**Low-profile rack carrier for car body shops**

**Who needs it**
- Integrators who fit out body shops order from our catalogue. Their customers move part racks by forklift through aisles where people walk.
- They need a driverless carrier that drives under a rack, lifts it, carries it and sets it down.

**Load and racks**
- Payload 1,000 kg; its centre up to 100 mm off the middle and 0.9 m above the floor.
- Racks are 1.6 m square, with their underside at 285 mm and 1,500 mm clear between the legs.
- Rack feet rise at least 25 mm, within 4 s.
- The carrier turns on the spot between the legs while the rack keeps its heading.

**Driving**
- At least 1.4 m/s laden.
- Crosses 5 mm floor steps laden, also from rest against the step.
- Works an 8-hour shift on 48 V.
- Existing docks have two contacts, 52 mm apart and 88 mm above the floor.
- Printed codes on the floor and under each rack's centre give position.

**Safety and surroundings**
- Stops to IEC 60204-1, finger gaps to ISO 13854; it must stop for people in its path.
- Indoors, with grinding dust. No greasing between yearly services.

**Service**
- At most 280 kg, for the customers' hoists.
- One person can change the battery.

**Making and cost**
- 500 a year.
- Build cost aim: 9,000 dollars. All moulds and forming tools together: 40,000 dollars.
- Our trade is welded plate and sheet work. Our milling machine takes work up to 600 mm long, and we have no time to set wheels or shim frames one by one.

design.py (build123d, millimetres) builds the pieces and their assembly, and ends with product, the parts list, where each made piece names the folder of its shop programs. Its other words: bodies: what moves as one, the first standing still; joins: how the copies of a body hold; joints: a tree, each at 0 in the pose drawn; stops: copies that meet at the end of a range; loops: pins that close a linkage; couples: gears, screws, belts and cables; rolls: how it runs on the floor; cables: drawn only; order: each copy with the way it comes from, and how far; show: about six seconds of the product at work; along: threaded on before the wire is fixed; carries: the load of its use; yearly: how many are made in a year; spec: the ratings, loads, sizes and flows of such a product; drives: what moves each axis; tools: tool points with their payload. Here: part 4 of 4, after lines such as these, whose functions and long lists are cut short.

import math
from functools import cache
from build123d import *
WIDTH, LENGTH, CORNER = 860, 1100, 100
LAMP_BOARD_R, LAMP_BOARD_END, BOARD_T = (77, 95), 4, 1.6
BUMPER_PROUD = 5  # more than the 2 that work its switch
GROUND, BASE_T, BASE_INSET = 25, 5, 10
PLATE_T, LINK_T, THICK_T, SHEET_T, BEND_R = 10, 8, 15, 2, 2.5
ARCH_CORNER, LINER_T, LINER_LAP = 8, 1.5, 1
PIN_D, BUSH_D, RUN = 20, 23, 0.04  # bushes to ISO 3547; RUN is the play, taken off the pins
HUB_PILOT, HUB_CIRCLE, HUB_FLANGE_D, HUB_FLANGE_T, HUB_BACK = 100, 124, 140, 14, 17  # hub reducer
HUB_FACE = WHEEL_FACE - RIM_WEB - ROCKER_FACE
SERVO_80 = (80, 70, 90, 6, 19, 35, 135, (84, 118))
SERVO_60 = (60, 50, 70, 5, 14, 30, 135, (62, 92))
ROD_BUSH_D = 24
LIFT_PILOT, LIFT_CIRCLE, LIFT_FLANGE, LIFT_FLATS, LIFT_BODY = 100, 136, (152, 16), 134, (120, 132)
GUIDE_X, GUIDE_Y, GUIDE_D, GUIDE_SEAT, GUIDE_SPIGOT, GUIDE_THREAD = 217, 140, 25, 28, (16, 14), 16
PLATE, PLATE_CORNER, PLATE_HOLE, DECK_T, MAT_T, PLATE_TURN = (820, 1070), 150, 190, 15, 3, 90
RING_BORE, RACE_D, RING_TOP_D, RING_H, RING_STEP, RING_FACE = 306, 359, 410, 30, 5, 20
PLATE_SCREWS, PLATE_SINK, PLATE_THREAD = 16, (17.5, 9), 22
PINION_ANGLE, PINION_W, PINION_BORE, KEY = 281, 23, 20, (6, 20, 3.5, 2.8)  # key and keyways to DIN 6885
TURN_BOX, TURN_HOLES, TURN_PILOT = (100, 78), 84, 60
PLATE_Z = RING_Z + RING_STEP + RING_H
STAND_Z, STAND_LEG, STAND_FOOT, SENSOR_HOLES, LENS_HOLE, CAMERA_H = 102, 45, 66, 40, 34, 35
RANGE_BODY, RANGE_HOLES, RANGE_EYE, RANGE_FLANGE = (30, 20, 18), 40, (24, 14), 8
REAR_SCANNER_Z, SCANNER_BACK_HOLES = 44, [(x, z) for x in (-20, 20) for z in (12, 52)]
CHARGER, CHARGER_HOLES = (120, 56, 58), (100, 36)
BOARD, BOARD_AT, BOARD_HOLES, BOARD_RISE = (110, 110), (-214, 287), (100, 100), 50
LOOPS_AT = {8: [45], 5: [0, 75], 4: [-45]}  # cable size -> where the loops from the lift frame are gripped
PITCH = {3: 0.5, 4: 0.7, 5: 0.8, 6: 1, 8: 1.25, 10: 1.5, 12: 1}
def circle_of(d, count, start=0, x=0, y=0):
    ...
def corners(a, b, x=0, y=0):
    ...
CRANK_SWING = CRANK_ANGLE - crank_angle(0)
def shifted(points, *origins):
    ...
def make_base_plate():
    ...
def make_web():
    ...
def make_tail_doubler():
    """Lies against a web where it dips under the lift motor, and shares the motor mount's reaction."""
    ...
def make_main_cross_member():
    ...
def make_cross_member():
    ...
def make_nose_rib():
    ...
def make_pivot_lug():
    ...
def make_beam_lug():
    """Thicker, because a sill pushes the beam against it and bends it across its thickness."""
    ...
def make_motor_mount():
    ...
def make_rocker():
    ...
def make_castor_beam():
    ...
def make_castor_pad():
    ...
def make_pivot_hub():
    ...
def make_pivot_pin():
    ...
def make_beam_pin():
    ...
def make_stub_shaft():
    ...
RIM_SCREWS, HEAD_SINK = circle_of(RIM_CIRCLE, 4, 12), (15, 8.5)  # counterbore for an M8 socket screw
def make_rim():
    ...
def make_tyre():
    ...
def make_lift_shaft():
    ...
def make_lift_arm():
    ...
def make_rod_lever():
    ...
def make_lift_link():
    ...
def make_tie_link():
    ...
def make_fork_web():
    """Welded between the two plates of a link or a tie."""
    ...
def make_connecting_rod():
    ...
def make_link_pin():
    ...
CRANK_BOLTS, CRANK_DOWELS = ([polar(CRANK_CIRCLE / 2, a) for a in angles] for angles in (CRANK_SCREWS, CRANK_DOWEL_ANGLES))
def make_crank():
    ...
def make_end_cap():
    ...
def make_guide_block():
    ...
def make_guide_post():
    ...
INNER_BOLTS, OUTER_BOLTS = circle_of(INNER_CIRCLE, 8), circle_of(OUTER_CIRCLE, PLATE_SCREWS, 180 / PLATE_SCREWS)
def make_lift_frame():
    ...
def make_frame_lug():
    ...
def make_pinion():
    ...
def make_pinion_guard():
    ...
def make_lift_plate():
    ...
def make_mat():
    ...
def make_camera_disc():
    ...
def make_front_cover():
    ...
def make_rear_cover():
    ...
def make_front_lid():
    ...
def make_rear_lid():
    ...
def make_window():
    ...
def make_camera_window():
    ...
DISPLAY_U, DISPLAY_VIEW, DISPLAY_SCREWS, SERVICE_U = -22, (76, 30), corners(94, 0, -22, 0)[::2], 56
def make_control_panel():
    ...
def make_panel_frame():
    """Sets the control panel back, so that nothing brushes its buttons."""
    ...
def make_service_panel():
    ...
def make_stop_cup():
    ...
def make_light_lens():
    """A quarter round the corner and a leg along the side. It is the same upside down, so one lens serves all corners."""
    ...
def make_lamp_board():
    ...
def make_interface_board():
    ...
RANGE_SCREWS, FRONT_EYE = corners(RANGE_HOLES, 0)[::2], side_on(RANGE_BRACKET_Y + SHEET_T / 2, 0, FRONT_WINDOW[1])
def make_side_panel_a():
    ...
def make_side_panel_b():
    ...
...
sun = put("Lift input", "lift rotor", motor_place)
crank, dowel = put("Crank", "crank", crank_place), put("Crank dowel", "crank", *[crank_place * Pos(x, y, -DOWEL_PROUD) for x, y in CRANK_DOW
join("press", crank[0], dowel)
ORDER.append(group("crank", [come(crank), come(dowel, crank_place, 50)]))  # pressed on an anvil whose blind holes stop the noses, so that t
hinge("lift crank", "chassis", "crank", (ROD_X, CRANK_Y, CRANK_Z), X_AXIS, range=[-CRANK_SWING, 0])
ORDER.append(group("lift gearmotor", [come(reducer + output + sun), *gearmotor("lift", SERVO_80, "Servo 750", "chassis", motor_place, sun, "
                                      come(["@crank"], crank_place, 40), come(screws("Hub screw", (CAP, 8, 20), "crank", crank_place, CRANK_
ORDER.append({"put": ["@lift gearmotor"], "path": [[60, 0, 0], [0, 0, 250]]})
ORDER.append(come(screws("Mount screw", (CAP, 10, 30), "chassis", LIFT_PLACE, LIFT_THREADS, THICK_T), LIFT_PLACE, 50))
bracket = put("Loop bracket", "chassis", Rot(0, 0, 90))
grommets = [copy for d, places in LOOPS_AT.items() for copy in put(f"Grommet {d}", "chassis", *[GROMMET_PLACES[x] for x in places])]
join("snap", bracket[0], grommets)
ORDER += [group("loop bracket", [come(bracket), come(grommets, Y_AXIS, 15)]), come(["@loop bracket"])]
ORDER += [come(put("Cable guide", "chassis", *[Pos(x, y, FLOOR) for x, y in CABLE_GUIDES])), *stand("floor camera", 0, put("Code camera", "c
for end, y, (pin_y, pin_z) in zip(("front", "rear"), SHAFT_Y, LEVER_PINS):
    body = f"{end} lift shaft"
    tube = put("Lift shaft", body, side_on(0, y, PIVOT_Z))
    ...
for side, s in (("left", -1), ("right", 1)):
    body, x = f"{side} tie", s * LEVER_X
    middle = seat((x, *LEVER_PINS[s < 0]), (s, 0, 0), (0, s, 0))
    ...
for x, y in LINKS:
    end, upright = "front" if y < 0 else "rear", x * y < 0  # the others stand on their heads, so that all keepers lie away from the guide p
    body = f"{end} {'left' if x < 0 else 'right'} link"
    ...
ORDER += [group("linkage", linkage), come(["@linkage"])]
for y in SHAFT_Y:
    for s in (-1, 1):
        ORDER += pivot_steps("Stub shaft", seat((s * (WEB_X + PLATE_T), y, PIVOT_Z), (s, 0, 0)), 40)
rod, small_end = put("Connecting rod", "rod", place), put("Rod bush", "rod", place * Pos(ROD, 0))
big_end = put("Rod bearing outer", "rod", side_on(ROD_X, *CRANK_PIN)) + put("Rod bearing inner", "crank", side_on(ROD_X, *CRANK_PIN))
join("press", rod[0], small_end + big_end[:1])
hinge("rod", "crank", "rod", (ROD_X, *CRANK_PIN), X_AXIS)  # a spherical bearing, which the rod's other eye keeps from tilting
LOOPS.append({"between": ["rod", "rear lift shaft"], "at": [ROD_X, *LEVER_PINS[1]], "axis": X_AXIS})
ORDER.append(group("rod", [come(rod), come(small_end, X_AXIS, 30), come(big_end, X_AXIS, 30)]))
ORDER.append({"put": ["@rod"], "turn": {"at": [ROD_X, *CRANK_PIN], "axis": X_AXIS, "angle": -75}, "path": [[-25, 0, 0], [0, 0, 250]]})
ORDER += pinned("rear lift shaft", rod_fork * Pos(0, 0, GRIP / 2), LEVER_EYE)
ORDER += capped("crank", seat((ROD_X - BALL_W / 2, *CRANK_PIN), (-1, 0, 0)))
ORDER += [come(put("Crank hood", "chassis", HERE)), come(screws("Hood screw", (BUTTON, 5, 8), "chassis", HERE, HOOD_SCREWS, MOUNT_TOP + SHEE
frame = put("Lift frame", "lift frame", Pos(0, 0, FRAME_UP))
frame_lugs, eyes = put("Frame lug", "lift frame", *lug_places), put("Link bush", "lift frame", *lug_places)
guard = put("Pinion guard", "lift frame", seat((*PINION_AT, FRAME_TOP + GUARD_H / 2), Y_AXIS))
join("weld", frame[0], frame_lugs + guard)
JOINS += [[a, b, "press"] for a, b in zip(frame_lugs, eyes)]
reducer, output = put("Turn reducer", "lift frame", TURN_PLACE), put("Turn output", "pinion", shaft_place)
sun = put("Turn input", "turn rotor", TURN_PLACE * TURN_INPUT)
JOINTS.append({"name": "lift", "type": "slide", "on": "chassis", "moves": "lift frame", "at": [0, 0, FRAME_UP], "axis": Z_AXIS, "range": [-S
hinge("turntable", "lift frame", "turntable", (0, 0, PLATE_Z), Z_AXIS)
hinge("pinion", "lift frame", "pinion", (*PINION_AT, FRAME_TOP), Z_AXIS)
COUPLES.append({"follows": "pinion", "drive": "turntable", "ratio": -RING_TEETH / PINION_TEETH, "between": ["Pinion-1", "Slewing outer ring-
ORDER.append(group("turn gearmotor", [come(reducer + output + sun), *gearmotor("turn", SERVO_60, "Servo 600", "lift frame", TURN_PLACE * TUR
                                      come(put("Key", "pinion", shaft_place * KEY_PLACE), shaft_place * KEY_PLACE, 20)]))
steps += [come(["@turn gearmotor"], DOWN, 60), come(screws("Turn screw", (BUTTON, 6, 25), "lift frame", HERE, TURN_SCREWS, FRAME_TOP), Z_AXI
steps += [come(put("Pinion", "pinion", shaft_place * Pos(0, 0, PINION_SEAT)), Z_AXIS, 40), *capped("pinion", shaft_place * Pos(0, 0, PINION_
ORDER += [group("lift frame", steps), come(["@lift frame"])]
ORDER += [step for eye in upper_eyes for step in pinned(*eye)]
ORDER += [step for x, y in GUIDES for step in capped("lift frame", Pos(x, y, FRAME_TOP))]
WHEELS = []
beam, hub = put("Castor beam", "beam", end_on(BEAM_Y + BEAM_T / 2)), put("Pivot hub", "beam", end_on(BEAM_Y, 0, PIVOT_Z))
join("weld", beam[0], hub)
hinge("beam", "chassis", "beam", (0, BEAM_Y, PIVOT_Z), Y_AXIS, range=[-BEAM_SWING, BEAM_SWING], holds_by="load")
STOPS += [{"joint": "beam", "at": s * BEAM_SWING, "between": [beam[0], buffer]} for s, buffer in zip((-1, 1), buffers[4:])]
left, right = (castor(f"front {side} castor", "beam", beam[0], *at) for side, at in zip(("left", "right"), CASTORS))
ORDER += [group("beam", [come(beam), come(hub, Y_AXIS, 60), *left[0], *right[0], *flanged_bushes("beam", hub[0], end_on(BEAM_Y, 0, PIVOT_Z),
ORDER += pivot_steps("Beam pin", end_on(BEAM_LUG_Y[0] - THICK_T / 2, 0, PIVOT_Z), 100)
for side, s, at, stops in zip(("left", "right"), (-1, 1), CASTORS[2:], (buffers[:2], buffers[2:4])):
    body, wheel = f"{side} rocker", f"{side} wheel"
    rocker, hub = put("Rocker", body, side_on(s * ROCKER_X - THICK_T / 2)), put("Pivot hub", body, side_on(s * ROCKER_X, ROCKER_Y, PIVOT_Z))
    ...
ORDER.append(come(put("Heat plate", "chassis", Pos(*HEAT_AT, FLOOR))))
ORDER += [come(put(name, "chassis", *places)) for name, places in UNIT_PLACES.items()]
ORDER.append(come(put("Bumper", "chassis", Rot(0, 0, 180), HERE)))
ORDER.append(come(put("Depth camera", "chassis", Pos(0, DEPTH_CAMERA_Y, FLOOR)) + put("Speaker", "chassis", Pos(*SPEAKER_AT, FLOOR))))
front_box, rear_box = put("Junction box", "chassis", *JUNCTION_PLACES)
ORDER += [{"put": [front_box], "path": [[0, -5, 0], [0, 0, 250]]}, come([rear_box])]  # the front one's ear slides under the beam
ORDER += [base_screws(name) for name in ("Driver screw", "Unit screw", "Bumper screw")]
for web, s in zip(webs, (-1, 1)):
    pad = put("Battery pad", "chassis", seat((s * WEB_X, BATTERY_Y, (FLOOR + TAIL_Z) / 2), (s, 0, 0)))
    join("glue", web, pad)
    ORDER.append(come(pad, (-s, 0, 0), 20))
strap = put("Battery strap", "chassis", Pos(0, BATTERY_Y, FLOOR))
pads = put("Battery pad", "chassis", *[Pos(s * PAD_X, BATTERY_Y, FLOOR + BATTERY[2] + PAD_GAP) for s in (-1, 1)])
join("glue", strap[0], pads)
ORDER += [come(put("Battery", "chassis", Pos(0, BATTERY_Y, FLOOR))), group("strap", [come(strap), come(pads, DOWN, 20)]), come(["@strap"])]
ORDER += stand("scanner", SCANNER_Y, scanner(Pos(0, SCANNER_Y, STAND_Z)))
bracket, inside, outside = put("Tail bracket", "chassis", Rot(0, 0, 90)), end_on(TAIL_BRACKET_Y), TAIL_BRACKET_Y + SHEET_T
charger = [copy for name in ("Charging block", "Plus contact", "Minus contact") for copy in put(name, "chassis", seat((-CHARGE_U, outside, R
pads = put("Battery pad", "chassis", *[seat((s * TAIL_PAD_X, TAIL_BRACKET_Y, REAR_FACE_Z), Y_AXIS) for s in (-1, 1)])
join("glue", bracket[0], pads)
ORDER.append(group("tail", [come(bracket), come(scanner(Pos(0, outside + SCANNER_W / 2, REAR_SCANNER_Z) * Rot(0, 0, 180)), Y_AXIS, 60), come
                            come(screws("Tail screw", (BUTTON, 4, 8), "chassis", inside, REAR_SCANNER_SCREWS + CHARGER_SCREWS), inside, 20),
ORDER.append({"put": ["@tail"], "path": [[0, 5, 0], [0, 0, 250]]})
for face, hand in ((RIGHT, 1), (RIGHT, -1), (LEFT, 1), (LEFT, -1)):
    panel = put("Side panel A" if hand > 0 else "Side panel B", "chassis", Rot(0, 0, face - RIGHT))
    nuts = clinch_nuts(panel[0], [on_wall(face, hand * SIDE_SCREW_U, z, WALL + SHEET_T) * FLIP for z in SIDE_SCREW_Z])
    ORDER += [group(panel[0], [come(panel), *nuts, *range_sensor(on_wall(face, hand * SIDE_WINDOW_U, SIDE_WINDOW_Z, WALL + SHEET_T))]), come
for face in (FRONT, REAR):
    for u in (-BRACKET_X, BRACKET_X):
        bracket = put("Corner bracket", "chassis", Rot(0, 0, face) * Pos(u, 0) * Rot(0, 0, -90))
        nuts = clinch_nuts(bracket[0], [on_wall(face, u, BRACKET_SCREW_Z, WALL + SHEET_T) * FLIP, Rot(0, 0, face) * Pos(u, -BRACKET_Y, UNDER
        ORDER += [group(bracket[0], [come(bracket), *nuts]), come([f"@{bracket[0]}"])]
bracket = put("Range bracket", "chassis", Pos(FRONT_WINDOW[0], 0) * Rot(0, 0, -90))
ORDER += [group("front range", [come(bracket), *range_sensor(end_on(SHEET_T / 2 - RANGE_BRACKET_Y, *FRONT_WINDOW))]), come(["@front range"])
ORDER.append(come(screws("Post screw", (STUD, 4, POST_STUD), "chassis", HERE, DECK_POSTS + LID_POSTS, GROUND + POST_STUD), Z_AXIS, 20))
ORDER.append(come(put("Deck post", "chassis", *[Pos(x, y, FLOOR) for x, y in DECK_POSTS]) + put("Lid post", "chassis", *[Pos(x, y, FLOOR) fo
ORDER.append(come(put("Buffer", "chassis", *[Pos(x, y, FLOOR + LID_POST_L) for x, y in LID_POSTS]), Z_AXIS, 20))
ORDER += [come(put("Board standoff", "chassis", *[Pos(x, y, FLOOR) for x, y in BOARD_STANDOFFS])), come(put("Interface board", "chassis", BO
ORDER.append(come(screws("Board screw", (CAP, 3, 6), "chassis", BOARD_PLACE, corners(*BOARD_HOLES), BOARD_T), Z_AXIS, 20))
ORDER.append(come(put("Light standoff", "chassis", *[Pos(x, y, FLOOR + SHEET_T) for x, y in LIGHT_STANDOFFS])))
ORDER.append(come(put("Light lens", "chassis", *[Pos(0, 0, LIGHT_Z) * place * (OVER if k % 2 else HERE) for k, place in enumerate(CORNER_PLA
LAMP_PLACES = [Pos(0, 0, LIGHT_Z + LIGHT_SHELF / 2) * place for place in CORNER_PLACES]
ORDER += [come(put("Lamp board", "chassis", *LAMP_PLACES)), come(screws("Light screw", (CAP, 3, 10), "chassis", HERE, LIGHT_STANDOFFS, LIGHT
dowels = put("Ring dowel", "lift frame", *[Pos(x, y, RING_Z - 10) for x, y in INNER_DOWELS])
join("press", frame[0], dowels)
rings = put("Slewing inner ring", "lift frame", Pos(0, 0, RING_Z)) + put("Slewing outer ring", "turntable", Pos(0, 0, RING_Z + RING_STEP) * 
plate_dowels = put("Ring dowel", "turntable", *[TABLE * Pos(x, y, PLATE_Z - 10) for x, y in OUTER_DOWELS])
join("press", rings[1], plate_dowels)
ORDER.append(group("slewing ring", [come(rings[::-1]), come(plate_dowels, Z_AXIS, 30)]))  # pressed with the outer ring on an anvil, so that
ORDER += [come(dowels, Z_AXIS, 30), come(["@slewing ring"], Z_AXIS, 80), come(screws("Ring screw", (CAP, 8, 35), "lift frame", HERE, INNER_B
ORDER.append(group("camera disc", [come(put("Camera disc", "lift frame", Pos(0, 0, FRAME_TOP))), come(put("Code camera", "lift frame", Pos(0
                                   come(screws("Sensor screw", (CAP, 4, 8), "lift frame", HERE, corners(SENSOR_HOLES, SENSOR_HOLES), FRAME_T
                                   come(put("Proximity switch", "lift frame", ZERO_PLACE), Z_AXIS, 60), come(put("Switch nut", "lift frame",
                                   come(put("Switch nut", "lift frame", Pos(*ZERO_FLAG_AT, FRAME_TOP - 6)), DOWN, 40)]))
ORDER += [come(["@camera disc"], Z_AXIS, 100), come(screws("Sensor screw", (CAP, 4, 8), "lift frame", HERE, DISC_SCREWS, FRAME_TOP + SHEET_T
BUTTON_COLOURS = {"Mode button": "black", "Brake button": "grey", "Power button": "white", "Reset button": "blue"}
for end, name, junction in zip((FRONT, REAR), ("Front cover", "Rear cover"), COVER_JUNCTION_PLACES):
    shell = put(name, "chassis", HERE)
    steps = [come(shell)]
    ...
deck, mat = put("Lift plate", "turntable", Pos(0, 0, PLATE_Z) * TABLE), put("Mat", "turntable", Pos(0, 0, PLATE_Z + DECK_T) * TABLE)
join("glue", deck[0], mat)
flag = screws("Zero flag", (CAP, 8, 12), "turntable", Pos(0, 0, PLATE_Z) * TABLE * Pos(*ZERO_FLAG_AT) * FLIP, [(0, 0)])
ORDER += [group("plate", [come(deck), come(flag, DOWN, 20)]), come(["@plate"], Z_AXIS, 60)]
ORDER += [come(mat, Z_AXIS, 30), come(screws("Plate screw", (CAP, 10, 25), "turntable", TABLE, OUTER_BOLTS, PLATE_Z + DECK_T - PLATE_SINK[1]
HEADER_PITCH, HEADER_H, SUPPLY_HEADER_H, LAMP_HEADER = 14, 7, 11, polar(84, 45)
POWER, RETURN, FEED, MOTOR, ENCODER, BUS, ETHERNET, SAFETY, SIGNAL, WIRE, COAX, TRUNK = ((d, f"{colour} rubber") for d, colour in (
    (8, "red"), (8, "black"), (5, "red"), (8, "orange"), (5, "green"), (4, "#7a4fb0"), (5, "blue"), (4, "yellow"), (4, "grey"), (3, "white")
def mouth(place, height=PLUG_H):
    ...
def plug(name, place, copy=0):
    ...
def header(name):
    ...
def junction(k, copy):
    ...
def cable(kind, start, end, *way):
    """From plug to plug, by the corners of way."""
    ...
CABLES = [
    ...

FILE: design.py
    cable(BUS, plug("Range sensor", RANGE_PLUG, 1), header("range 2"), (412, -254, 110), (412, -175, 40), (200, -175, 40), (200, -105, 40), (-140, -15, 40), (-140, 95, 45), (-245, 205, 45), (-228, 230, 95), (-228, 269, 110)),
    cable(BUS, plug("Range sensor", RANGE_PLUG, 2), header("range 3"), (-412, -254, 90), (-230, -90, 90), (-180, -50, 50), (-175, 135, 50), (-255, 210, 50), (-214, 215, 115), (-214, 269, 105)),
    cable(BUS, plug("Range sensor", RANGE_PLUG, 3), header("range 4"), (-412, 254, 35), (-385, 290, 35), (-335, 290, 35), (-245, 290, 105), (-200, 269, 105)),
    cable(BUS, plug("Range sensor", RANGE_PLUG, 4), header("range 5"), (109, -525, 70), (155, -525, 40), (155, -325, 40), (205, -325, 40), (205, -295, 40), (165, -295, 40), (165, 185, 40), (-145, 185, 40), (-145, 269, 110), (-186, 269, 110)),
    cable(BUS, junction(2, 1), header("display"), (-261, 210, 40), (-230, 210, 110), (-200, 323, 110)),
    cable(SIGNAL, plug("Speaker", SPEAKER_PLUG), header("speaker"), (-125, -480, 90), (-155, -480, 90), (-155, -320, 35), (-210, -320, 35), (-210, -105, 35), (-180, -105, 35), (-180, 120, 35), (-275, 210, 35), (-245, 210, 90), (-214, 249, 110)),
    cable(SIGNAL, junction(1, 0), header("buttons"), (55, -435, 40), (45, -455, 35), (-60, -450, 35), (-60, -320, 35), (-180, -325, 125), (-175, 135, 125), (-186, 323, 160)),
    cable(WIRE, junction(0, 0), plug("Battery", BATTERY_PLUGS[5]), (-150, -449, 40), (-150, -320, 40), (-210, -320, 40), (-200, -105, 40), (-165, -55, 40), (-165, 195, 40), (-165, 245, 105), (-210, 381, 180)),
    cable(WIRE, mouth(LAMP_PLACES[0] * Pos(*LAMP_HEADER, BOARD_T), HEADER_H), header("lamp 1"), (389, 509, 75), (190, 509, 75), (195, 350, 125), (-225, 355, 125), (-256, 323, 125)),
    cable(WIRE, mouth(LAMP_PLACES[1] * Pos(*LAMP_HEADER, BOARD_T), HEADER_H), header("lamp 2"), (-389, 509, 75), (-255, 465, 100), (-242, 323, 100)),
    cable(WIRE, mouth(LAMP_PLACES[2] * Pos(*LAMP_HEADER, BOARD_T), HEADER_H), header("lamp 3"), (-389, -509, 80), (-325, -355, 40), (-215, -305, 40), (-215, -50, 40), (-175, -50, 70), (-160, 50, 35), (-160, 225, 35), (-160, 225, 100), (-228, 323, 100)),
    cable(WIRE, mouth(LAMP_PLACES[3] * Pos(*LAMP_HEADER, BOARD_T), HEADER_H), header("lamp 4"), (389, -509, 75), (389, -180, 45), (265, -180, 45), (170, -80, 45), (170, 180, 40), (-140, 185, 45), (-140, 290, 100), (-214, 323, 100)),
]

if __name__ == "__main__":
    assembly = Compound(children=[
        *[place * make_base_plate() for place in PLACES["Base plate"]],  # Base plate
        *[place * make_main_cross_member() for place in PLACES["Main cross member"]],  # Main cross member
        *[place * make_web() for place in PLACES["Web"]],  # Web
        *[place * make_cross_member() for place in PLACES["Cross member"]],  # Cross member
        *[place * make_nose_rib() for place in PLACES["Nose rib"]],  # Nose rib
        *[place * make_pivot_lug() for place in PLACES["Pivot lug"]],  # Pivot lug
        *[place * make_beam_lug() for place in PLACES["Beam lug"]],  # Beam lug
        *[place * make_motor_mount() for place in PLACES["Motor mount"]],  # Motor mount
        *[place * make_tail_doubler() for place in PLACES["Tail doubler"]],  # Tail doubler
        *[place * make_buffer() for place in PLACES["Buffer"]],  # Buffer
        *[place * make_arch_liner(*LINERS["Deep liner"]) for place in PLACES["Deep liner"]],  # Deep liner
        *[place * make_arch_liner(*LINERS["Low liner"]) for place in PLACES["Low liner"]],  # Low liner
        *[place * make_arch_liner(*LINERS["Narrow liner"]) for place in PLACES["Narrow liner"]],  # Narrow liner
        *[place * make_arch_liner(*LINERS["Wide liner"]) for place in PLACES["Wide liner"]],  # Wide liner
        *[place * make_guide_block() for place in PLACES["Guide block"]],  # Guide block
        *[place * make_bush(GUIDE_D, GUIDE_SEAT, 25) for place in PLACES["Guide bush"]],  # Guide bush
        *[place * make_dowel(6, 20) for place in PLACES["Block dowel"]],  # Block dowel
        *[place * make_screw(*SCREWS["Block screw"]) for place in PLACES["Block screw"]],  # Block screw
        *[place * make_proximity_switch() for place in PLACES["Proximity switch"]],  # Proximity switch
        *[place * make_nut(12, 18, 6) for place in PLACES["Switch nut"]],  # Switch nut
        *[place * make_lift_shaft() for place in PLACES["Lift shaft"]],  # Lift shaft
        *[place * make_lift_arm() for place in PLACES["Lift arm"]],  # Lift arm
        *[place * make_bush(PIN_D, BUSH_D, THICK_T) for place in PLACES["Link bush"]],  # Link bush
        *[place * make_flanged_bush() for place in PLACES["Pivot bush"]],  # Pivot bush
        *[place * make_rod_lever() for place in PLACES["Rod lever"]],  # Rod lever
        *[place * make_tie_link() for place in PLACES["Tie link"]],  # Tie link
        *[place * make_link_pin() for place in PLACES["Link pin"]],  # Link pin
        *[place * make_screw(*SCREWS["Keeper screw"]) for place in PLACES["Keeper screw"]],  # Keeper screw
        *[place * make_fork_web() for place in PLACES["Fork web"]],  # Fork web
        *[place * make_lift_link() for place in PLACES["Lift link"]],  # Lift link
        *[place * make_connecting_rod() for place in PLACES["Connecting rod"]],  # Connecting rod
        *[place * make_bush(PIN_D, ROD_BUSH_D, THICK_T) for place in PLACES["Rod bush"]],  # Rod bush
        *[place * make_ball_outer() for place in PLACES["Rod bearing outer"]],  # Rod bearing outer
        *[place * make_ball_inner() for place in PLACES["Rod bearing inner"]],  # Rod bearing inner
        *[place * make_stub_shaft() for place in PLACES["Stub shaft"]],  # Stub shaft
        *[place * make_screw(*SCREWS["Pivot screw"]) for place in PLACES["Pivot screw"]],  # Pivot screw
        *[place * make_loop_bracket() for place in PLACES["Loop bracket"]],  # Loop bracket
        *[place * make_grommet(8) for place in PLACES["Grommet 8"]],  # Grommet 8
        *[place * make_grommet(5) for place in PLACES["Grommet 5"]],  # Grommet 5
        *[place * make_grommet(4) for place in PLACES["Grommet 4"]],  # Grommet 4
        *[place * make_cable_guide() for place in PLACES["Cable guide"]],  # Cable guide
        *[place * make_screw(*SCREWS["Guide screw"]) for place in PLACES["Guide screw"]],  # Guide screw
        *[place * make_lift_reducer() for place in PLACES["Lift reducer"]],  # Lift reducer
        *[place * make_lift_output() for place in PLACES["Lift output"]],  # Lift output
        *[place * make_reducer_input(SERVO_80, LIFT_SUN) for place in PLACES["Lift input"]],  # Lift input
        *[place * make_crank() for place in PLACES["Crank"]],  # Crank
        *[place * make_stepped_dowel() for place in PLACES["Crank dowel"]],  # Crank dowel
        *[place * make_servo_case(SERVO_80) for place in PLACES["Servo 750 motor"]],  # Servo 750 motor
        *[place * make_servo_rotor(SERVO_80) for place in PLACES["Servo 750 rotor"]],  # Servo 750 rotor
        *[place * make_screw(*SCREWS["Servo 750 motor screw"]) for place in PLACES["Servo 750 motor screw"]],  # Servo 750 motor screw
        *[place * make_screw(*SCREWS["Collar screw"]) for place in PLACES["Collar screw"]],  # Collar screw
        *[place * make_screw(*SCREWS["Hub screw"]) for place in PLACES["Hub screw"]],  # Hub screw
        *[place * make_screw(*SCREWS["Mount screw"]) for place in PLACES["Mount screw"]],  # Mount screw
        *[place * make_end_cap() for place in PLACES["End cap"]],  # End cap
        *[place * make_screw(*SCREWS["Cap screw"]) for place in PLACES["Cap screw"]],  # Cap screw
        *[place * make_crank_hood() for place in PLACES["Crank hood"]],  # Crank hood
        *[place * make_screw(*SCREWS["Hood screw"]) for place in PLACES["Hood screw"]],  # Hood screw
        *[place * make_lift_frame() for place in PLACES["Lift frame"]],  # Lift frame
        *[place * make_frame_lug() for place in PLACES["Frame lug"]],  # Frame lug
        *[place * make_pinion_guard() for place in PLACES["Pinion guard"]],  # Pinion guard
        *[place * make_guide_post() for place in PLACES["Guide post"]],  # Guide post
        *[place * make_turn_reducer() for place in PLACES["Turn reducer"]],  # Turn reducer
        *[place * make_turn_output() for place in PLACES["Turn output"]],  # Turn output
        *[place * make_reducer_input(SERVO_60, TURN_SUN) for place in PLACES["Turn input"]],  # Turn input
        *[place * make_servo_case(SERVO_60) for place in PLACES["Servo 600 motor"]],  # Servo 600 motor
        *[place * make_servo_rotor(SERVO_60) for place in PLACES["Servo 600 rotor"]],  # Servo 600 rotor
        *[place * make_screw(*SCREWS["Servo 600 motor screw"]) for place in PLACES["Servo 600 motor screw"]],  # Servo 600 motor screw

        *[place * make_key() for place in PLACES["Key"]],  # Key
        *[place * make_screw(*SCREWS["Turn screw"]) for place in PLACES["Turn screw"]],  # Turn screw
        *[place * make_pinion() for place in PLACES["Pinion"]],  # Pinion
        *[place * make_castor_beam() for place in PLACES["Castor beam"]],  # Castor beam
        *[place * make_pivot_hub() for place in PLACES["Pivot hub"]],  # Pivot hub
        *[place * make_castor_pad() for place in PLACES["Castor pad"]],  # Castor pad
        *[place * make_castor_plate() for place in PLACES["Castor plate"]],  # Castor plate
        *[place * make_castor_fork() for place in PLACES["Castor fork"]],  # Castor fork
        *[place * make_castor_wheels() for place in PLACES["Castor wheels"]],  # Castor wheels
        *[place * make_screw(*SCREWS["Castor screw"]) for place in PLACES["Castor screw"]],  # Castor screw
        *[place * make_beam_pin() for place in PLACES["Beam pin"]],  # Beam pin
        *[place * make_pivot_pin() for place in PLACES["Pivot pin"]],  # Pivot pin
        *[place * make_rocker() for place in PLACES["Rocker"]],  # Rocker
        *[place * make_hub_reducer() for place in PLACES["Hub reducer"]],  # Hub reducer
        *[place * make_hub_output() for place in PLACES["Hub output"]],  # Hub output
        *[place * make_reducer_input(SERVO_80, HUB_SUN) for place in PLACES["Hub input"]],  # Hub input
        *[place * make_rim() for place in PLACES["Rim"]],  # Rim
        *[place * make_tyre() for place in PLACES["Tyre"]],  # Tyre
        *[place * make_screw(*SCREWS["Reducer screw"]) for place in PLACES["Reducer screw"]],  # Reducer screw
        *[place * make_heat_plate() for place in PLACES["Heat plate"]],  # Heat plate
        *[place * make_unit("Servo driver") for place in PLACES["Servo driver"]],  # Servo driver
        *[place * make_unit("Power terminal") for place in PLACES["Power terminal"]],  # Power terminal
        *[place * make_unit("Controller") for place in PLACES["Controller"]],  # Controller
        *[place * make_unit("Safety relay") for place in PLACES["Safety relay"]],  # Safety relay
        *[place * make_unit("Brake relay") for place in PLACES["Brake relay"]],  # Brake relay
        *[place * make_junction_box() for place in PLACES["Junction box"]],  # Junction box
        *[place * make_unit("Network switch") for place in PLACES["Network switch"]],  # Network switch
        *[place * make_unit("Converter") for place in PLACES["Converter"]],  # Converter
        *[place * make_unit("Contactor") for place in PLACES["Contactor"]],  # Contactor
        *[place * make_unit("Fuse holder") for place in PLACES["Fuse holder"]],  # Fuse holder
        *[place * make_unit("Antenna") for place in PLACES["Antenna"]],  # Antenna
        *[place * make_bumper() for place in PLACES["Bumper"]],  # Bumper
        *[place * make_depth_camera() for place in PLACES["Depth camera"]],  # Depth camera
        *[place * make_speaker() for place in PLACES["Speaker"]],  # Speaker
        *[place * make_charging_block() for place in PLACES["Charging block"]],  # Charging block
        *[place * make_charging_contact(CONTACT_X) for place in PLACES["Plus contact"]],  # Plus contact
        *[place * make_charging_contact(-CONTACT_X) for place in PLACES["Minus contact"]],  # Minus contact
        *[place * make_screw(*SCREWS["Driver screw"]) for place in PLACES["Driver screw"]],  # Driver screw
        *[place * make_screw(*SCREWS["Unit screw"]) for place in PLACES["Unit screw"]],  # Unit screw
        *[place * make_screw(*SCREWS["Bumper screw"]) for place in PLACES["Bumper screw"]],  # Bumper screw
        *[place * make_battery_strap() for place in PLACES["Battery strap"]],  # Battery strap
        *[place * make_tail_bracket() for place in PLACES["Tail bracket"]],  # Tail bracket
        *[place * make_screw(*SCREWS["Tail screw"]) for place in PLACES["Tail screw"]],  # Tail screw
        *[place * make_battery_pad() for place in PLACES["Battery pad"]],  # Battery pad
        *[place * make_battery() for place in PLACES["Battery"]],  # Battery
        *[place * make_screw(*SCREWS["Sensor screw"]) for place in PLACES["Sensor screw"]],  # Sensor screw
        *[place * make_sensor_stand() for place in PLACES["Sensor stand"]],  # Sensor stand
        *[place * make_code_camera() for place in PLACES["Code camera"]],  # Code camera
        *[place * make_scanner() for place in PLACES["Scanner"]],  # Scanner
        *[place * make_scanner_window() for place in PLACES["Scanner window"]],  # Scanner window
        *[place * make_side_panel_a() for place in PLACES["Side panel A"]],  # Side panel A
        *[place * make_clinch_nut() for place in PLACES["Clinch nut"]],  # Clinch nut
        *[place * make_range_sensor() for place in PLACES["Range sensor"]],  # Range sensor
        *[place * make_screw(*SCREWS["Range screw"]) for place in PLACES["Range screw"]],  # Range screw
        *[place * make_side_panel_b() for place in PLACES["Side panel B"]],  # Side panel B
        *[place * make_corner_bracket() for place in PLACES["Corner bracket"]],  # Corner bracket
        *[place * make_range_bracket() for place in PLACES["Range bracket"]],  # Range bracket
        *[place * make_screw(*SCREWS["Bracket screw"]) for place in PLACES["Bracket screw"]],  # Bracket screw
        *[place * make_deck_post() for place in PLACES["Deck post"]],  # Deck post
        *[place * make_lid_post() for place in PLACES["Lid post"]],  # Lid post
        *[place * make_screw(*SCREWS["Post screw"]) for place in PLACES["Post screw"]],  # Post screw
        *[place * make_standoff(BOARD_RISE) for place in PLACES["Board standoff"]],  # Board standoff
        *[place * make_interface_board() for place in PLACES["Interface board"]],  # Interface board
        *[place * make_screw(*SCREWS["Board screw"]) for place in PLACES["Board screw"]],  # Board screw
        *[place * make_standoff(20) for place in PLACES["Light standoff"]],  # Light standoff
        *[place * make_light_lens() for place in PLACES["Light lens"]],  # Light lens
        *[place * make_lamp_board() for place in PLACES["Lamp board"]],  # Lamp board
        *[place * make_screw(*SCREWS["Light screw"]) for place in PLACES["Light screw"]],  # Light screw
        *[place * make_dowel(8, 20) for place in PLACES["Ring dowel"]],  # Ring dowel
        *[place * make_inner_ring() for place in PLACES["Slewing inner ring"]],  # Slewing inner ring
        *[place * make_outer_ring() for place in PLACES["Slewing outer ring"]],  # Slewing outer ring
        *[place * make_screw(*SCREWS["Ring screw"]) for place in PLACES["Ring screw"]],  # Ring screw
        *[place * make_camera_disc() for place in PLACES["Camera disc"]],  # Camera disc
        *[place * make_front_cover() for place in PLACES["Front cover"]],  # Front cover
        *[place * make_control_panel() for place in PLACES["Control panel"]],  # Control panel
        *[place * make_panel_frame() for place in PLACES["Panel frame"]],  # Panel frame
        *[place * make_button() for place in PLACES["Mode button"]],  # Mode button
        *[place * make_button() for place in PLACES["Brake button"]],  # Brake button
        *[place * make_button() for place in PLACES["Power button"]],  # Power button
        *[place * make_button() for place in PLACES["Reset button"]],  # Reset button
        *[place * make_nut(16, 18, 3) for place in PLACES["Panel nut"]],  # Panel nut
        *[place * make_stop_cup() for place in PLACES["Stop cup"]],  # Stop cup
        *[place * make_stop_body() for place in PLACES["Stop body"]],  # Stop body
        *[place * make_stop_head() for place in PLACES["Stop head"]],  # Stop head
        *[place * make_stop_nut() for place in PLACES["Stop nut"]],  # Stop nut
        *[place * make_stop_contacts() for place in PLACES["Stop contacts"]],  # Stop contacts
        *[place * make_window() for place in PLACES["Window"]],  # Window
        *[place * make_camera_window() for place in PLACES["Camera window"]],  # Camera window
        *[place * make_front_lid() for place in PLACES["Front lid"]],  # Front lid
        *[place * make_screw(*SCREWS["Cover screw"]) for place in PLACES["Cover screw"]],  # Cover screw
        *[place * make_rear_cover() for place in PLACES["Rear cover"]],  # Rear cover
        *[place * make_service_panel() for place in PLACES["Service panel"]],  # Service panel
        *[place * make_service_socket() for place in PLACES["Service socket"]],  # Service socket
        *[place * make_display() for place in PLACES["Display"]],  # Display
        *[place * make_screw(*SCREWS["Display screw"]) for place in PLACES["Display screw"]],  # Display screw
        *[place * make_rear_lid() for place in PLACES["Rear lid"]],  # Rear lid
        *[place * make_lift_plate() for place in PLACES["Lift plate"]],  # Lift plate
        *[place * make_mat() for place in PLACES["Mat"]],  # Mat
        *[place * make_screw(*SCREWS["Zero flag"]) for place in PLACES["Zero flag"]],  # Zero flag
        *[place * make_screw(*SCREWS["Plate screw"]) for place in PLACES["Plate screw"]],  # Plate screw
    ])


def made(name, material, finish, **more):
    return {name: {"folder": name.lower().replace(" ", "_"), "material": material, "finish": finish, **more}}


def bought(name, sold_as, material, finish, grams, *tapped_holes):
    return {name: {"bought": sold_as, "material": material, "finish": finish, "grams": grams, **({"threads": sum(tapped_holes, [])} if tapped_holes else {})}}


def placed_threads(place, points, d, depth):
    return [{"male": False, "d": d, "pitch": PITCH[d], "from": list((place * Pos(x, y)).position), "to": list((place * Pos(x, y, depth)).position)} for x, y in points]


def motor_threads(servo, place):
    return placed_threads(place, circle_of(servo[2], 4, 45), servo[3], 13)


def collar_thread(servo):
    x, _, z = collar_screw(servo).position
    return [{"male": False, "d": 4, "pitch": PITCH[4], "from": [x, -0.75, z], "to": [x, -13, z]}]


def barrel(male, start, end):
    return [{"male": male, "d": 16, "pitch": 1, "from": [0, 0, start], "to": [0, 0, end]}]


S355, ALLOY, SHEET, BLACK, YELLOW = "structural steel S355", "alloy steel 42CrMo4", "steel DC01", "black paint", "#dcd83c plastic"
SERVO_750 = "servo motor 48 V 750 W, 2.39 N m, 3000 rpm, 80 mm flange, with 24 V spring brake of 4 N m and batteryless multi-turn absolute encoder, 17 + 16 bits"
SERVO_600 = "servo motor 48 V 600 W, 1.91 N m, 3000 rpm, 60 mm flange, with 24 V spring brake and batteryless multi-turn absolute encoder, 17 + 16 bits"
HUB_REDUCER = "planetary wheel hub reducer 20:1, 120 N m, sealed output bearings for 8 kN"
LIFT_REDUCER = "planetary reducer 240:1, three stages, flange output, 500 N m, 750 peak, on taper roller bearings for 25 kN and 900 N m of tilt"
TURN_REDUCER = "right-angle reducer 30:1, planetary 3:1 and hypoid 10:1, 60 N m, 90 peak, 20 mm keyed shaft"
SLEWING_RING = "four-point slewing bearing 306 x 426 x 35, external gear module 3, 140 teeth, with lip seals, a dowel slot and a key hole"
CASTOR = "twin-wheel AGV swivel castor 75 mm, polyurethane, plate 104 x 80, 400 kg"
ROD_BEARING = "spherical plain bearing GE 25 UK-2RS, 25 x 42 x 20, hard chrome on PTFE fabric, sealed, maintenance-free"
SCANNER = "safety laser scanner 24 V 4 W, 260 degrees, 10 m, Ethernet, two safety outputs, and inputs that select one of eight fields"
STOP = "emergency stop button 16 mm, 30 mm head, twist release, 2 NC"
CHARGING_BLOCK = "charging contact block 60 V 40 A, two poles"
LINED = "mild steel strip with sintered bronze and PTFE lining"
PIECES = [
    *[made(name, S355, BLACK) for name in ("Base plate", "Web", "Tail doubler", "Main cross member", "Cross member", "Nose rib", "Pivot lug", "Beam lug", "Motor mount", "Lift frame", "Frame lug")],
    *[made(name, S355, "dark grey paint") for name in ("Rocker", "Castor beam", "Castor pad", "Pivot hub", "Lift shaft", "Lift arm", "Rod lever")],
    *[made(name, S355, "zinc steel") for name in ("Lift link", "Tie link", "Fork web", "Connecting rod", "End cap")],
    *[made(name, ALLOY, "blackened steel") for name in ("Pivot pin", "Beam pin", "Stub shaft", "Link pin", "Crank", "Pinion")],
    *[made(name, SHEET, BLACK) for name in ("Side panel A", "Side panel B", "Corner bracket", "Range bracket", "Sensor stand", "Battery strap", "Tail bracket", "Cable guide", "Loop bracket", "Crank hood", "Camera disc", "Pinion guard")],
    *[made(name, "aluminium 6061-T6", "aluminium") for name in ("Rim", "Guide block", "Heat plate", "Deck post", "Lid post")],
    *[made(name, "ABS", YELLOW) for name in ("Front cover", "Rear cover")],
    *[made(name, "ABS", "black plastic") for name in ("Stop cup", "Control panel", "Panel frame", "Service panel")],
    *[made(name, "acrylic", "#16181a plastic") for name in ("Window", "Camera window")],
    *[made(name, "FR4", "green") for name in ("Interface board", "Lamp board")],
    made("Guide post", "hardened shaft steel", "bright steel"),
    made("Tyre", "TPU", "#26262a rubber"),
    made("Lift plate", "aluminium 6061-T6", BLACK),
    made("Mat", "rubber NBR", "#38383a rubber"),
    *[made(name, "aluminium 5052-H32", BLACK) for name in ("Front lid", "Rear lid")],
    made("Light lens", "PC", "#2cf07c plastic"),
    bought("Servo 750 motor", SERVO_750, "aluminium", BLACK, 2500),
    bought("Servo 750 rotor", SERVO_750, "steel", "bright steel", 800),
    bought("Servo 600 motor", SERVO_600, "aluminium", BLACK, 1500),
    bought("Servo 600 rotor", SERVO_600, "steel", "bright steel", 450),
    bought("Hub reducer", HUB_REDUCER, "steel", "blackened steel", 2200, threads(circle_of(HUB_CIRCLE, 8, 22.5), 8, 0, -HUB_FLANGE_T), motor_threads(SERVO_80, Pos(0, 0, -HUB_BACK))),
    bought("Hub output", HUB_REDUCER, "steel", "grey paint", 2200, threads(RIM_SCREWS, 8, HUB_FACE, 16)),
    bought("Hub input", HUB_REDUCER, "steel", "bright steel", 180, collar_thread(SERVO_80)),
    bought("Lift reducer", LIFT_REDUCER, "steel", "grey paint", 8200, threads(LIFT_THREADS, 10, 0, LIFT_FLANGE[1]), motor_threads(SERVO_80, Pos(0, 0, -LIFT_BODY[1]))),
    bought("Lift output", LIFT_REDUCER, "steel", "bright steel", 2500, threads(CRANK_BOLTS, 8, 0, 16)),
    bought("Lift input", LIFT_REDUCER, "steel", "bright steel", 400, collar_thread(SERVO_80)),
    bought("Turn reducer", TURN_REDUCER, "aluminium", BLACK, 3200, threads(corners(TURN_HOLES, TURN_HOLES), 6, 0, 12), motor_threads(SERVO_60, TURN_INPUT)),
    bought("Turn output", TURN_REDUCER, "steel", "bright steel", 850, threads([(0, 0)], 8, PINION_SEAT + PINION_W - 0.5, 16)),
    bought("Turn input", TURN_REDUCER, "steel", "bright steel", 380, collar_thread(SERVO_60)),
    bought("Slewing inner ring", SLEWING_RING, "hardened steel", "blackened steel", 5700),
    bought("Slewing outer ring", SLEWING_RING, "hardened steel", "blackened steel", 8000, threads(OUTER_BOLTS, 10, RING_H, PLATE_THREAD)),
    bought("Castor plate", CASTOR, "steel", "zinc steel", 550),
    bought("Castor fork", CASTOR, "steel", "zinc steel", 500),
    bought("Castor wheels", CASTOR, "polyurethane on aluminium", "#3a3a3e plastic", 520),
    bought("Rod bearing outer", ROD_BEARING, "bearing steel", "blackened steel", 60),
    bought("Rod bearing inner", ROD_BEARING, "bearing steel", "bright steel", 60),
    bought("Buffer", "rubber buffer 20 x 15 with its steel M6 stud cut to 5", "rubber", "black rubber", 9, threads([(0, 0)], 6, 0, BASE_T, True)),
    *[bought(name, f"self-adhesive EPDM strip {t + 2 * LINER_LAP} x 1.5, cut to {w + 2 * h - 20}", "rubber", "black rubber", round((t + 2 * LINER_LAP) * (w + 2 * h - 20) / 540, 1)) for name, (w, h, t) in LINERS.items()],
    *[bought(f"Grommet {d}", f"split strain relief grommet for a 20 mm hole and a {d} mm cable", "rubber", "black rubber", 4) for d in LOOPS_AT],
    bought("Battery pad", "self-adhesive EPDM foam pad 50 x 32 x 4", "foam", "black rubber", 1),
    bought("Link bush", "wrapped composite bush 20 x 23 x 15", LINED, "tin-plated steel", 11.4),
    bought("Guide bush", "wrapped composite bush 25 x 28 x 25", LINED, "tin-plated steel", 23.4),
    bought("Pivot bush", "flanged composite bush 20 x 23 x 21.5, flange 30", LINED, "tin-plated steel", 19.6),
    bought("Rod bush", "filament-wound bush 20 x 24 x 15, PTFE fibre lining, 140 N/mm2 in motion", "glass fibre and epoxy", "black plastic", 4.1),
    bought("Crank dowel", "stepped dowel pin, shank 8 p6 x 10, nose 7.9 h6 x 10, hardened and ground", "hardened steel", "bright steel", 7.6),
    bought("Key", "parallel key DIN6885 A 6 x 6 x 20, steel C45", "steel C45", "bright steel", 5.3),
    bought("Battery", "lithium iron phosphate battery 48 V 30 Ah, 100 A, with protection board, thermistors, on/off input, switched charging inlet, fused auxiliary outlet and CAN", "steel", "#2f5f9e paint", 14500),
    bought("Servo driver", "servo driver 48 V, 25 A, 60 A peak, CANopen, with soft start, a 24 V inlet for logic and brake, brake output with a release input, encoder repeat and safe torque off", "aluminium", "dark grey paint", 350),
    bought("Power terminal", "power distribution block, two poles, 125 A, with four 30 A fuses", "PA6", "grey plastic", 220),
    bought("Controller", "AGV main controller 24 V 20 W, with gyro, Wi-Fi, CAN and Ethernet", "aluminium", "aluminium", 750),
    bought("Safety relay", "configurable safety relay 24 V, two channels: inputs for stop buttons, switch edges and two scanners, timed outputs, field selection, safe speed and direction", "PA6", "yellow plastic", 480),
    bought("Brake relay", "relay and fuse module 24 V 6 A, for the logic, brake and safety leads of four drivers, with a brake release relay", "PA6", "grey plastic", 180),
    bought("Junction box", "passive junction box 24 V, six sockets and a trunk plug", "PA6", "black plastic", 45),
    bought("Network switch", "Ethernet switch 24 V 3 W, seven ports, with power over Ethernet", "steel", "#2f5f9e paint", 250),
    bought("Converter", "DC converter 48 V to 24 V, 10 A, 240 W", "aluminium", "aluminium", 420),
    bought("Contactor", "DC contactor 48 V 125 A, coil 24 V with suppressor diode", "PA6", "black plastic", 330),
    bought("Fuse holder", "fuse 100 A 58 V in a bolt-down holder", "PA6", "black plastic", 80),
    bought("Antenna", "Wi-Fi antenna 2.4 and 5 GHz, on a foot", "ABS", "black plastic", 25),
    bought("Bumper", "safety bumper: rubber switch edge on an aluminium rail, bent to shape, two channels, switches after 2 mm", "rubber on aluminium", "black rubber", 380),
    bought("Depth camera", "depth camera 24 V 3 W, Ethernet", "aluminium", BLACK, 130),
    bought("Code camera", "code reading camera 24 V 4 W, with ring light, Ethernet", "aluminium", BLACK, 160, threads(corners(SENSOR_HOLES, SENSOR_HOLES), 4, 0, 8)),
    bought("Scanner", SCANNER, "aluminium", BLACK, 300, threads(corners(SENSOR_HOLES, SENSOR_HOLES), 4, 0, -8), placed_threads(SCANNER_BACK, SCANNER_BACK_HOLES, 4, 8)),
    bought("Scanner window", SCANNER, "PC", "#101012 plastic", 30),
    bought("Range sensor", "time-of-flight range sensor 24 V 0.5 W, CAN, with two M3 inserts", "ABS", "black plastic", 18, threads(RANGE_SCREWS, 3, 0, RANGE_FLANGE)),
    bought("Proximity switch", "inductive proximity switch M12 x 1, 24 V, PNP, 4 mm", "brass", "nickel", 25, threads([(0, 0)], 12, 0, PROXIMITY_L - 5, True)),
    bought("Speaker", "voice alarm speaker 24 V 5 W, with amplifier", "ABS", "black plastic", 140),
    bought("Display", "status display 24 V 1 W, CAN", "ABS", "#101820 plastic", 60, threads(shifted(DISPLAY_SCREWS, (-DISPLAY_U, 0)), 3, 0, 8)),
    bought("Charging block", CHARGING_BLOCK, "PA6-GF30", "black plastic", 380, threads(corners(*CHARGER_HOLES), 4, 0, -10)),
    *[bought(name, CHARGING_BLOCK, "copper", "copper", 65) for name in ("Plus contact", "Minus contact")],
    bought("Stop body", STOP, "pa6", "black plastic", 5, barrel(True, -9.5, -0.5)),
    bought("Stop head", STOP, "pa6", "red plastic", 6),
    bought("Stop nut", STOP, "pa6", "grey plastic", 1.5, barrel(False, -6, -2)),
    bought("Stop contacts", STOP, "pa6", "grey plastic", 5),
    *[bought(name, f"push button for a 16 mm hole, {'latching' if name == 'Brake button' else 'momentary'}, two poles, 24 V 3 A, {colour}", "PA6", f"{colour} plastic", 7, barrel(True, 0, -15)) for name, colour in BUTTON_COLOURS.items()],
    bought("Service socket", "panel socket M12 D-coded, Ethernet, for a 16 mm hole", "brass", "nickel", 18, barrel(True, 0, -15)),
    bought("Panel nut", "thin brass nut M16 x 1, 18 across flats", "brass", "nickel", 2.1, barrel(False, 0, 3)),
    *[bought(name, f"brass spacer M3 x {length} with a 6 mm stud, 5.5 across flats", "brass", "brass", 0.22 * length, threads([(0, 0)], 3, 0, 6, True), threads([(0, 0)], 3, length, 7))
      for name, length in (("Light standoff", 20), ("Board standoff", BOARD_RISE))],
    {"Block dowel": {"bought": "ISO2338 6x20"}, "Ring dowel": {"bought": "ISO2338 8x20"}, "Clinch nut": {"bought": "CLINCH M4"}, "Switch nut": {"bought": "ISO4035 M12x1"}},
    {name: {"bought": f"{standard} M{d}x{length}", "finish": "blackened steel"} for name, (standard, d, length) in SCREWS.items()},
]

product = {
    "name": "Low-profile lifting AGV, 1,000 kg",
    "yearly": 500,
    "pieces": {name: entry for some in PIECES for name, entry in some.items()},
    "bodies": BODIES,
    "joins": JOINS,
    "joints": JOINTS,
    "loops": LOOPS,
    "couples": COUPLES,
    "stops": STOPS,
    "rolls": {"along": [0, -1, 0], "wheels": WHEELS},
    # Motor torque x ratio x efficiency; the peak is what the reducer bears
    "drives": [
        *[{"joint": f"{side} wheel", "by": MOTORS[side][0], "rated": 45, "peak": 120, "speed": 900, "brake": True} for side in ("left", "right")],
        {"joint": "lift crank", "by": MOTORS["lift"][0], "rated": 480, "peak": 750, "speed": 75, "brake": True},
        {"joint": "turntable", "by": MOTORS["turn"][0], "rated": 290, "peak": 520, "speed": 102, "brake": True},
    ],
    "tools": [{"on": "Mat-1", "at": [0, 0, PLATE_Z + DECK_T + MAT_T], "payload_kg": 1000}],
    "carries": [{"on": ["Mat-1"], "newtons": 9810}],
    "cables": CABLES,
    "order": ORDER,
    "show": [
        {"light": True, "seconds": 0.3},
        {"move": {"lift crank": -CRANK_SWING, "turntable": -PLATE_TURN}, "seconds": 1.6},
        {"move": {"roll": 500}, "seconds": 1.3},
        {"move": {"lift crank": 0}, "seconds": 1.4},
        {"move": {"turntable": 0}, "seconds": 1.1},
        {"move": {"roll": 0}, "seconds": 1.3},
    ],
    "spec": {"grams": 225000, "size": [PLATE[1], LENGTH + 2 * BUMPER_PROUD, PLATE_Z + DECK_T + MAT_T], "volts": 48, "watts": 180, "run_hours": 8},
}
